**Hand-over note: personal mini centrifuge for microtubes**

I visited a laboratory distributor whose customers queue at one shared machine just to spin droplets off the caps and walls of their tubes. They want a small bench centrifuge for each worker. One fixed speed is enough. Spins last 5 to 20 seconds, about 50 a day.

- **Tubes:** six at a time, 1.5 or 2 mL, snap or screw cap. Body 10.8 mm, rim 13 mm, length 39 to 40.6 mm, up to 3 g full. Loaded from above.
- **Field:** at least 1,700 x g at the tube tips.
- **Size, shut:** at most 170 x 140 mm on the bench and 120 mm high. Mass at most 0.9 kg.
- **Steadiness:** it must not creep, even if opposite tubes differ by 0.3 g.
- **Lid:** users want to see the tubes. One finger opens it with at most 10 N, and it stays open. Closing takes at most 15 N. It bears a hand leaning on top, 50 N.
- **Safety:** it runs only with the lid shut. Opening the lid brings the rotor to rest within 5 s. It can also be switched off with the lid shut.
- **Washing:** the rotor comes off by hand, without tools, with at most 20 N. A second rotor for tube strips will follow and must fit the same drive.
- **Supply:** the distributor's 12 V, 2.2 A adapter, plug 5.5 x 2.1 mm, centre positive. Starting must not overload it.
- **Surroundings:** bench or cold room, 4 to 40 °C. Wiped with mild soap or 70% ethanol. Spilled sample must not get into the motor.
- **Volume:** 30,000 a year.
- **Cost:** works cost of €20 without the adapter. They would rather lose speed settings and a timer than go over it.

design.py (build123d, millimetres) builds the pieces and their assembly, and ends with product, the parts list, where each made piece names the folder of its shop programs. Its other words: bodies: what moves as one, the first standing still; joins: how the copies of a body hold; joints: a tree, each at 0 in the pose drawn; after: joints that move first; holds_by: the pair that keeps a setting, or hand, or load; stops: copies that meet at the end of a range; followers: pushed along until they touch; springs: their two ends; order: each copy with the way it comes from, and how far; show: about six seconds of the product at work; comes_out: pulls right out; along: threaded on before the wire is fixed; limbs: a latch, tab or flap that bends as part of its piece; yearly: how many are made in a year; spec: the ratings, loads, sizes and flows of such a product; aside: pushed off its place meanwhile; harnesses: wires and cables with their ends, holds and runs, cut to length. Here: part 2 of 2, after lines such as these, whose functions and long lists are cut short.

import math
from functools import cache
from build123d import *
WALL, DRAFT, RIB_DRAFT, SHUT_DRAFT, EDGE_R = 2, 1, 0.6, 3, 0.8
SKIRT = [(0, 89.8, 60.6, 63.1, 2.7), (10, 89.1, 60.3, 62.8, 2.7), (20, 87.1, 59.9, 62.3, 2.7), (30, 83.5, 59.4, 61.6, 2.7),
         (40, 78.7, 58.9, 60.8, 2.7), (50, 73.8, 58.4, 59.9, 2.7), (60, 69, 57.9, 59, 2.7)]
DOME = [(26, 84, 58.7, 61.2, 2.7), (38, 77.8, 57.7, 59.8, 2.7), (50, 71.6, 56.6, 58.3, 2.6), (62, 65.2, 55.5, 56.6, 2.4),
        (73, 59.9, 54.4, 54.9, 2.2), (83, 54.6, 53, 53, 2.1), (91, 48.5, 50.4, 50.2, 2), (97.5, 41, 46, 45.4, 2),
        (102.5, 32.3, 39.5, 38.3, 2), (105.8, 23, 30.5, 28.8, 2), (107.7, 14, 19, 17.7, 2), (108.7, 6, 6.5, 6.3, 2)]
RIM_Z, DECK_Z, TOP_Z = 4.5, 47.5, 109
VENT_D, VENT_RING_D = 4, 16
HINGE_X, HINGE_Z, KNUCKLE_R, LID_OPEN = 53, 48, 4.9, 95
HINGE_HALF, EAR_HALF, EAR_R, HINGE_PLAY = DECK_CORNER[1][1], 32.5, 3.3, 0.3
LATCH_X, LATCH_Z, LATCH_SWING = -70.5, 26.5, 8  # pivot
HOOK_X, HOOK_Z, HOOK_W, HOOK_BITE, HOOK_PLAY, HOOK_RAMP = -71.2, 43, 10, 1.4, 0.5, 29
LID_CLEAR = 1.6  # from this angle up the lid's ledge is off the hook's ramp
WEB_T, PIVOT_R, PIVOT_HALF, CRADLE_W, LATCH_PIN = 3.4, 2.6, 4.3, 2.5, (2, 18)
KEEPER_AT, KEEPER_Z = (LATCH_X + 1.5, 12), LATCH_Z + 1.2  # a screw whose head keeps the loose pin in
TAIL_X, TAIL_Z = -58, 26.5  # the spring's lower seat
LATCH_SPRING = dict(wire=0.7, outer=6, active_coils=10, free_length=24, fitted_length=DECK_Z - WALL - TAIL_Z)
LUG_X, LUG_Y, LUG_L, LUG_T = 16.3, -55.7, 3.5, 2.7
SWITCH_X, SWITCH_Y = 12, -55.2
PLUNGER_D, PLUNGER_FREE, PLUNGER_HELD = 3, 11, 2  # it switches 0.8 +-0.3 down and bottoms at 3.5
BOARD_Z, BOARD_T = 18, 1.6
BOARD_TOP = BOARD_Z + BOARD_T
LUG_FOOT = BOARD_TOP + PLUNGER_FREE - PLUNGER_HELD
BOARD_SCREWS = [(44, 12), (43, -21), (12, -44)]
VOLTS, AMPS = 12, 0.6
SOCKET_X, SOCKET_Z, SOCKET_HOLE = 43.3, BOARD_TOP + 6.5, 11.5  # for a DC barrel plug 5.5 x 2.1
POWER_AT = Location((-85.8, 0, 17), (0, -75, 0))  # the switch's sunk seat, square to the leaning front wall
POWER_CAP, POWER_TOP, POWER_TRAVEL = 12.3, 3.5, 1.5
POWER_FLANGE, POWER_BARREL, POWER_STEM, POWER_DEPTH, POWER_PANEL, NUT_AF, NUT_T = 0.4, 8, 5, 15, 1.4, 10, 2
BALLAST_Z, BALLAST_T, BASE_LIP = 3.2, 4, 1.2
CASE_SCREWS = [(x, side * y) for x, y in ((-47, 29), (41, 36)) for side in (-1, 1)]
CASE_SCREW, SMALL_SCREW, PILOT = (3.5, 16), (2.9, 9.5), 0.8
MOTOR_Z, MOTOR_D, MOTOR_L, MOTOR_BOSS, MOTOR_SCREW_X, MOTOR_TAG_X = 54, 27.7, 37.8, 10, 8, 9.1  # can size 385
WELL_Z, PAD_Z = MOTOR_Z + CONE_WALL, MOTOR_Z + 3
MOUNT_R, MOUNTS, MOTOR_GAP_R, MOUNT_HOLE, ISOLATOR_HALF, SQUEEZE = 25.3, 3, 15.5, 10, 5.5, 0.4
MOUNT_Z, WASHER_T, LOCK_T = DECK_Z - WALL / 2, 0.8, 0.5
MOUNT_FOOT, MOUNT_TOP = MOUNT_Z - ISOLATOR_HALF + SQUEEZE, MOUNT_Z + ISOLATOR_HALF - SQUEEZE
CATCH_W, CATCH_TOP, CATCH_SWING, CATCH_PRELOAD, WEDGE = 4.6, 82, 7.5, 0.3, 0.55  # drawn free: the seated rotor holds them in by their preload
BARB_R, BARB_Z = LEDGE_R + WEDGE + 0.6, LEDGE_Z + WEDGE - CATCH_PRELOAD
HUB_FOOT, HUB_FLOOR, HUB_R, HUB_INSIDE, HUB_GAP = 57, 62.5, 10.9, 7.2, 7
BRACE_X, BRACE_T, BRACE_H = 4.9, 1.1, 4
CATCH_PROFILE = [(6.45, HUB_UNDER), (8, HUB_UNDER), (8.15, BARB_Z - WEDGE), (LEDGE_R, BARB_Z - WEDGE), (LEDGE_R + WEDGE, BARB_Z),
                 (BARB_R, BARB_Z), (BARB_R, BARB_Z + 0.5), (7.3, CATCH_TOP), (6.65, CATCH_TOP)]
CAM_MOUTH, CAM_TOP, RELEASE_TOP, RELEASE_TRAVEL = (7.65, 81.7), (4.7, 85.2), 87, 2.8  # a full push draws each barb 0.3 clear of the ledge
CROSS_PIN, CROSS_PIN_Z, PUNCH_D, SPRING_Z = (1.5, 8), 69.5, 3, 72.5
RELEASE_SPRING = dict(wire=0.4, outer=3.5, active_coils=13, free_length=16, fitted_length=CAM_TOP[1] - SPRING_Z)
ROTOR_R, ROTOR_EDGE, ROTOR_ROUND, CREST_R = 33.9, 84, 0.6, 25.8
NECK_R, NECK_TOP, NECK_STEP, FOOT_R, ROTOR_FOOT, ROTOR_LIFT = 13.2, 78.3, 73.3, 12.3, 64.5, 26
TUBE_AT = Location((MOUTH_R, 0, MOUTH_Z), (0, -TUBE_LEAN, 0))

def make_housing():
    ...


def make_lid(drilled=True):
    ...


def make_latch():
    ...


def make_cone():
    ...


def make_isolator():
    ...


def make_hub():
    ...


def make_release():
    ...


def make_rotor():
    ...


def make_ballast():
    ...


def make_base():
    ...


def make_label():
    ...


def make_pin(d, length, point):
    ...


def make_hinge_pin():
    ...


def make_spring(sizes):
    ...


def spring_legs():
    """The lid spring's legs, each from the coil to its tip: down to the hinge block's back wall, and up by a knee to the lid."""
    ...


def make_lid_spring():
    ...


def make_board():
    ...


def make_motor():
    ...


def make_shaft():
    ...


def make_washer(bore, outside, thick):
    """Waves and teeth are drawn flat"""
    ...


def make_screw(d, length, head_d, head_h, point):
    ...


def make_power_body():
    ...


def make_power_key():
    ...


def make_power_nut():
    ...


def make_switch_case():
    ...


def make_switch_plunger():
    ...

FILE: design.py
if __name__ == "__main__":
    mounts = [Rot(0, 0, 60 + k * 360 / MOUNTS) * Pos(MOUNT_R, 0, 0) for k in range(MOUNTS)]
    upward, across = Rot(180, 0, 0), Rot(-90, 0, 0)
    small_screw, case_screw, motor_screw = make_screw(*SMALL_SCREW, 5.5, 2.4, 2.3), make_screw(*CASE_SCREW, 6.7, 2.9, 2.8), make_screw(2.5, 6, 5, 2.1, 0.3)
    isolator, washer = make_isolator(), make_washer(3.2, 12, WASHER_T)
    assembly = Compound(children=[
        Location() * make_housing(),  # Housing-1
        Location() * make_lid(),  # Lid-1
        Pos(HINGE_X, -EAR_HALF, HINGE_Z) * across * make_hinge_pin(),  # Hinge pin-1
        Location() * make_lid_spring(),  # Lid spring-1
        Location() * make_latch(),  # Latch-1
        Pos(LATCH_X, -LATCH_PIN[1] / 2, LATCH_Z) * across * make_pin(*LATCH_PIN, 0.2),  # Latch pin-1
        Pos(*KEEPER_AT, KEEPER_Z) * upward * small_screw,  # Keeper screw-1
        Pos(TAIL_X, 0, TAIL_Z) * make_spring(LATCH_SPRING),  # Latch spring-1
        Location() * make_cone(),  # Motor cone-1
        Pos(0, 0, MOTOR_Z) * make_motor(),  # Motor-1
        Pos(0, 0, MOTOR_Z) * make_shaft(),  # Motor shaft-1
        *[Pos(s * MOTOR_SCREW_X, 0, PAD_Z) * make_washer(2.7, 6, LOCK_T) for s in (-1, 1)],  # Motor washer
        *[Pos(s * MOTOR_SCREW_X, 0, PAD_Z + LOCK_T) * motor_screw for s in (-1, 1)],  # Motor screw
        *[place * Pos(0, 0, MOUNT_Z) * isolator for place in mounts],  # Isolator
        *[place * Pos(0, 0, MOUNT_FOOT - WASHER_T) * washer for place in mounts],  # Washer
        *[place * Pos(0, 0, MOUNT_FOOT - WASHER_T) * upward * small_screw for place in mounts],  # Mount screw
        Location() * make_hub(),  # Hub-1
        Pos(0, 0, SPRING_Z) * make_spring(RELEASE_SPRING),  # Release spring-1
        Location() * make_release(),  # Release button-1
        Pos(0, -CROSS_PIN[1] / 2, CROSS_PIN_Z) * across * make_pin(*CROSS_PIN, 0.2),  # Cross pin-1
        Location() * make_rotor(),  # Rotor-1
        POWER_AT * make_power_body(),  # Power switch-1
        POWER_AT * make_power_key(),  # Power button-1
        POWER_AT * Pos(0, 0, -POWER_PANEL - LOCK_T) * make_washer(POWER_BARREL + 0.2, 12, LOCK_T),  # Power switch washer-1
        POWER_AT * Pos(0, 0, -POWER_PANEL - LOCK_T) * upward * make_power_nut(),  # Power switch nut-1
        Pos(0, 0, BOARD_Z) * make_board(),  # Board-1
        Pos(SWITCH_X, SWITCH_Y, BOARD_TOP) * make_switch_case(),  # Lid switch-1
        Pos(LUG_X, SWITCH_Y, LUG_FOOT) * make_switch_plunger(),  # Lid switch plunger-1
        *[Pos(x, y, BOARD_Z) * upward * small_screw for x, y in BOARD_SCREWS],  # Board screw
        Location() * make_ballast(),  # Ballast-1
        Location() * make_base(),  # Base-1
        *[Pos(x, y, BALLAST_Z) * upward * case_screw for x, y in CASE_SCREWS],  # Case screw
        Pos(0, 0, DECK_Z) * make_label(),  # Label-1
    ])


def made(folder, material, finish):
    return {"folder": folder, "material": material, "finish": finish}


def unit(name, material, finish, grams, **more):
    return {"bought": name, "material": material, "finish": finish, "grams": grams, **more}


def copies(name, count):
    return [f"{name}-{k + 1}" for k in range(count)]


def catch(name, side):
    root = (CATCH_PROFILE[0][0] + CATCH_PROFILE[1][0]) / 2
    xs = sorted((side * (BRACE_X + BRACE_T / 2 + 0.2), side * (BARB_R + 0.1)))
    return {"name": name, "of": "Hub-1", "box": [[xs[0], -CATCH_W / 2 - 0.1, HUB_FLOOR + 0.2], [xs[1], CATCH_W / 2 + 0.1, CAM_TOP[1]]],
            "at": [side * root, 0, HUB_FLOOR], "axis": [0, -side, 0], "range": [0, CATCH_SWING]}


def act(name, move, grip, at, by, curve, hold="Housing-1", source="worked", **more):
    """move: a joint with its start and end, or the name of what comes from outside."""
    what = {"mate": move} if isinstance(move, str) else dict(zip(("joint", "from", "to"), move))
    return {"act": name, **what, "grip": grip, "at": at, "hold": hold, "by": by, "curve": curve, "source": source, **more}


MOTOR = "small brushed DC motor 385, 12 V, 7 W, wound for 7600 rpm idle and 2.7 A stalled, knurled shaft with flat"
POWER = "panel push button 8 mm, latching, black domed cap 12 mm, sealed, 24 V 0.5 A, with AWG26 leads"
SWITCH = "sealed long-stroke microswitch 13.3 x 5.3 x 7 with board pins, sliding contact, stroke 3.5, overtravel 2.7, 1.5 N, 30 V 0.1 A"
UP, DOWN = [0, 0, 1], [0, 0, -1]
POWER_OUT = Plane(POWER_AT).z_dir
LIP, LID_GRIP, ROTOR_RIM = [-86, 0, 36.9], [-DOME[-2][1], 0, DOME[-2][0]], [0, -ROTOR_R, ROTOR_EDGE + 0.4]
MOTOR_TAGS = {"1": [-MOTOR_TAG_X, -1.4, MOTOR_Z - MOTOR_L - 3.5], "2": [MOTOR_TAG_X, -1.4, MOTOR_Z - MOTOR_L - 3.5]}
POWER_BACK = (POWER_AT * Pos(0, 0, -POWER_DEPTH)).position

product = {
    "name": "Personal mini centrifuge",
    "yearly": 30000,
    "pieces": {
        "Housing": made("housing", "ABS", "#ecebe4 plastic"),
        "Lid": made("lid", "PC", "#4e4a42 clear"),
        "Hinge pin": made("hinge_pin", "stainless steel 304", "stainless steel"),
        "Lid spring": made("lid_spring", "stainless spring steel 301", "stainless steel"),
        "Latch": made("latch", "ABS", "#ecebe4 plastic"),
        "Latch spring": made("latch_spring", "stainless steel 304", "stainless steel"),
        "Motor cone": made("motor_cone", "ABS", "black plastic"),
        "Isolator": made("isolator", "silicone", "black rubber"),
        "Hub": made("hub", "acetal (POM)", "black plastic"),
        "Release spring": made("release_spring", "stainless steel 304", "stainless steel"),
        "Release button": made("release_button", "PA6", "black plastic"),
        "Rotor": made("rotor", "ABS", "black plastic"),
        "Board": made("board", "FR4", "green"),
        "Ballast": made("ballast", "mild steel S235", "zinc steel"),
        "Base": made("base", "TPE", "black rubber"),
        "Label": made("label", "PVC", "#a8323c plastic"),
        "Motor": unit(MOTOR, "steel", "zinc steel", 75, threads=[
            {"male": False, "d": 2.5, "pitch": 0.45, "from": [x, 0, 0], "to": [x, 0, -3]} for x in (-MOTOR_SCREW_X, MOTOR_SCREW_X)]),
        "Motor shaft": unit(MOTOR, "steel", "steel", 0.5),
        "Power switch": unit(POWER, "PA6", "black plastic", 2, threads=[{"male": True, "d": POWER_BARREL, "pitch": 0.75, "from": [0, 0, 0], "to": [0, 0, -9]}]),
        "Power button": unit(POWER, "PA6", "black plastic", 0.2),
        "Power switch washer": unit("toothed lock washer for an 8 mm bushing, 8.2 x 12 x 0.5", "spring steel", "zinc steel", 0.2),
        "Power switch nut": unit("thin panel nut M8x0.75, hexagon 10, 2 thick, brass", "brass", "nickel", 0.7, threads=[
            {"male": False, "d": POWER_BARREL, "pitch": 0.75, "from": [0, 0, 0], "to": [0, 0, NUT_T]}]),
        "Lid switch": unit(SWITCH, "pbt", "black plastic", 0.7),
        "Lid switch plunger": unit(SWITCH, "acetal (POM)", "black plastic", 0.06),
        "Washer": unit("penny washer M3, 3.2 x 12 x 0.8, zinc steel", "mild steel", "zinc steel", 0.65),
        "Cross pin": unit("grooved pin ISO 8741 1.5 x 8, half-length grooves, stainless", "stainless steel 303", "stainless steel", 0.1),
        "Latch pin": {"bought": "ISO2338 2x18", "finish": "stainless steel"},
        "Keeper screw": {"bought": "TAPPING 2.9x9.5"},
        "Motor washer": {"bought": "DIN137 M2.5"},
        "Motor screw": {"bought": "ISO7045 M2.5x6"},
        "Mount screw": {"bought": "TAPPING 2.9x9.5"},
        "Board screw": {"bought": "TAPPING 2.9x9.5"},
        "Case screw": {"bought": "TAPPING 3.5x16"},
    },
    "bodies": {
        "frame": ["Housing-1"], "lid": ["Lid-1"], "latch": ["Latch-1"],
        "spindle": ["Motor shaft-1", "Hub-1", "Cross pin-1"], "release": ["Release button-1"], "rotor": ["Rotor-1"],
        "power": ["Power button-1"], "plunger": ["Lid switch plunger-1"],
    },
    "joins": [["Hinge pin-1", "Housing-1", "press"], ["Hub-1", "Motor shaft-1", "press"], ["Cross pin-1", "Hub-1", "press"],
              ["Lid switch-1", "Board-1", "solder"], ["Base-1", "Ballast-1", "overmould"], ["Label-1", "Housing-1", "glue"]],
    "joints": [
        {"name": "latch", "type": "hinge", "on": "frame", "moves": "latch", "at": [LATCH_X, 0, LATCH_Z], "axis": [0, -1, 0], "range": [0, LATCH_SWING]},
        {"name": "lid", "type": "hinge", "on": "frame", "moves": "lid", "at": [HINGE_X, 0, HINGE_Z], "axis": [0, 1, 0], "range": [0, LID_OPEN],
         "holds_by": ["Latch-1", "Lid-1"]},  # its spring opens it once the tab is pressed; pushed shut, its ledge rocks the latch aside
        {"name": "plunger", "type": "slide", "on": "frame", "moves": "plunger", "at": [LUG_X, SWITCH_Y, LUG_FOOT], "axis": UP, "range": [0, PLUNGER_HELD]},
        # The button latches inside: one push on, the next off.
        {"name": "power", "type": "slide", "on": "frame", "moves": "power", "at": POWER_AT.position, "axis": -POWER_OUT, "range": [0, POWER_TRAVEL]},
        {"name": "spin", "type": "hinge", "on": "frame", "moves": "spindle", "at": [0, 0, MOTOR_Z], "axis": UP},
        {"name": "release", "type": "slide", "on": "spindle", "moves": "release", "at": [0, 0, CROSS_PIN_Z], "axis": DOWN, "range": [0, RELEASE_TRAVEL],
         "after": {"lid": LID_OPEN}},
        # Seated, the rotor is held by the catches, and only off its seat by the hand; it snaps on at any angle, without the button
        {"name": "rotor", "type": "slide", "on": "spindle", "moves": "rotor", "at": [0, 0, NECK_STEP], "axis": UP, "range": [0, ROTOR_LIFT], "comes_out": True,
         "after": {"release": RELEASE_TRAVEL, "lid": LID_OPEN}, "holds_by": "hand"},
    ],
    "limbs": [catch("rear catch", 1), catch("front catch", -1)],
    "followers": [{"joint": "latch", "between": ["Latch-1", "Lid-1"], "toward": -1},
                  {"joint": "plunger", "between": ["Lid switch plunger-1", "Lid-1"], "toward": 1},
                  *[{"joint": name, "between": [name, "Release button-1"], "toward": -1} for name in ("rear catch", "front catch")]],
    "stops": [{"joint": "latch", "at": 0, "between": ["Latch-1", "Housing-1"]}, {"joint": "latch", "at": LATCH_SWING, "between": ["Latch-1", "Housing-1"]},
              {"joint": "lid", "at": 0, "between": ["Lid-1", "Housing-1"]}, {"joint": "lid", "at": LID_OPEN, "between": ["Lid-1", "Housing-1"]},
              {"joint": "release", "at": 0, "between": ["Release button-1", "Cross pin-1"]},
              {"joint": "release", "at": RELEASE_TRAVEL, "between": ["Release button-1", "Hub-1"]},
              {"joint": "rotor", "at": 0, "between": ["Rotor-1", "Hub-1"]}],
    "springs": [{"copy": "Latch spring-1", "from": ["latch", [TAIL_X, 0, TAIL_Z]], "to": ["frame", [TAIL_X, 0, DECK_Z - WALL]]},
                {"copy": "Release spring-1", "from": ["spindle", [0, 0, SPRING_Z]], "to": ["release", [0, 0, CAM_TOP[1]]]},
                {"copy": "Lid spring-1", "from": ["frame", spring_legs()[0] @ 1], "to": ["lid", spring_legs()[1] @ 1]}],
    "harnesses": [
        {"name": "Motor lead", "after": "Motor-1",
         "ends": {"board": {"board": "Board-1", "ref": "J3", "after": "@board"},
                  "motor": {"on": "Motor-1", "by": "solder", "at": [0, *MOTOR_TAGS["1"][1:]], "out": [0, -1, 0], "pins": MOTOR_TAGS}},
         "holds": {"tape": {"by": "tape", "on": "Motor-1", "at": [0, -MOTOR_D / 2 - 1.4, 25], "along": DOWN, "after": "@board"}},
         "runs": [["board", 62, [-22, -30, 28], [-8, -18, 36], "tape", 20, "motor"]],
         "wires": [["M1", "board.1", "motor.1", "AWG24 red", AMPS], ["M2", "board.2", "motor.2", "AWG24 black", AMPS]]},
        {"name": "Button lead", "after": "@board",
         "ends": {"board": {"board": "Board-1", "ref": "J2"},
                  "button": {"on": "Power switch-1", "by": "lead", "at": POWER_BACK, "out": -POWER_OUT, "row": [0, 1, 0], "pitch": 2}},
         "holds": {"glue": {"by": "glue", "on": "Housing-1", "at": [CASE_SCREWS[0][0] + 5.1, CASE_SCREWS[0][1], 15], "along": [0, 1, 0]}},
         "runs": [["board", 50, [-28, -46, 19], "glue", 48, "button"]],
         "wires": [["STOP", "board.1", "button.1", "AWG26 orange", 0.003], ["LID", "board.2", "button.2", "AWG26 yellow", 0.003]]},
    ],
    "order": [
        {"put": ["Housing-1"]},
        {"put": copies("Isolator", MOUNTS), "from": DOWN, "travel": 55},
        {"group": "drive", "steps": [
            {"put": ["Motor cone-1"]},
            {"put": ["Motor-1", "Motor shaft-1"], "from": DOWN, "travel": 35},
            {"put": copies("Motor washer", 2), "from": UP, "travel": 25},
            {"put": copies("Motor screw", 2), "from": UP, "travel": 25},
            {"group": "hub", "steps": [
                {"put": ["Hub-1"]},
                {"put": ["Release spring-1"], "from": UP, "travel": 20},
                {"put": ["Release button-1"], "from": UP, "travel": 22},
                {"put": ["Cross pin-1"], "from": [0, 1, 0], "travel": 20}]},
            {"put": ["@hub"], "from": UP, "travel": 15}]},
        {"put": ["@drive"], "from": UP, "travel": 45},
        {"put": copies("Washer", MOUNTS), "from": DOWN, "travel": 45},
        {"put": copies("Mount screw", MOUNTS), "from": DOWN, "travel": 55},
        {"put": ["Label-1"], "from": UP, "travel": 50},
        {"put": ["Rotor-1"], "from": UP, "travel": 28},  # its taper pushes the catches aside
        {"put": ["Latch-1"], "path": [[-1, 0, 6.5], [-42, 0, 0]]},
        {"put": ["Lid-1"], "from": UP, "travel": 70, "aside": {"Latch-1": [-HOOK_BITE - 0.2, 0, 0.5]}},
        {"put": ["Lid spring-1"], "from": DOWN, "travel": 65},  # spring and pin go in with the lid open, and the spring all but slack
        {"put": ["Hinge pin-1"], "from": [0, -1, 0], "travel": 95},
        {"put": ["Latch pin-1"], "path": [[0, 18.5, 0], [0, 0, -30]]},  # laid on the keeper's boss, it slides in freely
        {"put": ["Keeper screw-1"], "from": DOWN, "travel": 40},
        {"put": ["Latch spring-1"], "path": [[10, 0, 0], [0, 0, -45]]},  # it goes on the long peg, and is flipped over the short one
        {"put": ["Power switch-1", "Power button-1"], "from": POWER_OUT, "travel": 25},
        *[{"put": [name], "path": [-18.5 * POWER_OUT, [0, 0, -20]]} for name in ("Power switch washer-1", "Power switch nut-1")],
        {"group": "board", "steps": [{"put": ["Board-1"]}, {"put": ["Lid switch-1", "Lid switch plunger-1"], "from": UP, "travel": 20}]},
        {"put": ["@board"], "from": DOWN, "travel": 35},
        {"put": copies("Board screw", len(BOARD_SCREWS)), "from": DOWN, "travel": 30},
        {"group": "base", "steps": [{"put": ["Ballast-1"]}, {"put": ["Base-1"], "from": DOWN, "travel": 10}]},  # it is moulded on
        {"put": ["@base"], "from": DOWN, "travel": 10},
        {"put": copies("Case screw", len(CASE_SCREWS)), "from": DOWN, "travel": 22},
    ],
    "show": [{"move": {"power": POWER_TRAVEL}, "seconds": 0.4}, {"move": {"spin": 2160}, "seconds": 2.5, "steady": True},
             {"move": {"latch": LATCH_SWING}, "seconds": 0.4}, {"move": {"latch": LATCH_SWING, "lid": LID_OPEN}, "seconds": 1.3},
             {"move": {"latch": 0}, "seconds": 0.2}, {"move": {"release": RELEASE_TRAVEL}, "seconds": 0.4}, {"move": {"rotor": ROTOR_LIFT}, "seconds": 0.8}],
    "spec": {
        "size": [153, 128, 109], "grams": 730, "volts": VOLTS, "watts": 7.5, "rpm": 6000, "rcf": 2000, "range_c": [4, 40],
        "meets": ["water", "ethanol"], "mates": [["Rotor-1", "tube 1.5 hole"], ["Rotor-1", "tube 2 hole"]],
        "loads": [{"on": "Rotor-1", "newtons": 20, "way": DOWN}, {"on": "Lid-1", "newtons": 50, "way": DOWN, "at": [-VENT_D, 0, TOP_Z]}],
        "acts": [
            act("lift", "bench", "Housing-1", [0, -SKIRT[2][3], SKIRT[2][0]], ["weight"], [[0, 7.3], [50, 7.3]], hold=None),
            act("plug in", "barrel plug", "Housing-1", [SKIRT[2][2], 0, SOCKET_Z], ["the socket's contact spring"],
                [[0, 0], [3, 9], [5, 5], [9, 6]], source="usual for such a socket"),
            act("press the lid's tab", ("latch", 0, LATCH_SWING), "Latch-1", LIP, ["Latch spring-1"], [[0, 4.7], [LATCH_SWING, 6.4]]),
            # While the tab is down, the lid springs off the hook; from there it swings on without the tab.
            act("open the lid", ("lid", LID_CLEAR, LID_OPEN), "Lid-1", LID_GRIP, ["Lid spring-1", "weight"],
                [[LID_CLEAR, -0.22], [30, -0.19], [65, -0.25], [LID_OPEN, -0.28]], after={"latch": LATCH_SWING}),
            act("press the release button", ("release", 0, RELEASE_TRAVEL), "Release button-1", [0, 0, RELEASE_TOP],
                ["Release spring-1", ["Release button-1", "Hub-1"]], [[0, 1.9], [RELEASE_TRAVEL, 12]]),
            act("lift the rotor off", ("rotor", 0, ROTOR_LIFT), "Rotor-1", ROTOR_RIM, ["weight"], [[0, 0.17], [ROTOR_LIFT, 0.17]]),
            act("snap the rotor on", ("rotor", ROTOR_LIFT, 0), "Rotor-1", ROTOR_RIM, ["rear catch", "front catch", ["Rotor-1", "Hub-1"]],
                [[ROTOR_LIFT, -0.17], [5.5, 0], [1.3, 4.2], [1.2, 1.7], [0.3, 1.7], [0.2, 0], [0, 6]]),
            act("tube from hole", "tube 1.5", "Rotor-1", TUBE_AT.position, ["the tube's weight and its rubbing in the hole"],
                [[0, 0.3], [10, 0.1], [35, 0.03]], hold="Rotor-1", source="estimated"),
            act("close the lid", ("lid", LID_OPEN, 0), "Lid-1", LID_GRIP, ["Lid spring-1", "Latch spring-1", ["Lid-1", "Latch-1"], ["Lid-1", "Lid switch plunger-1"]],
                [[LID_OPEN, 0.28], [30, 0.19], [3.2, 0.22], [3, 0.7], [LID_CLEAR, 0.8], [1.5, 8.6], [0.25, 10], [0.15, 0.9], [0, 8]]),
            act("key press", ("power", 0, POWER_TRAVEL), "Power button-1", (POWER_AT * Pos(0, 0, POWER_TOP)).position,
                ["the switch's own spring and latch"], [[0, 2], [1.2, 4], [POWER_TRAVEL, 5]], source="usual for such a switch"),
        ],
    },
}
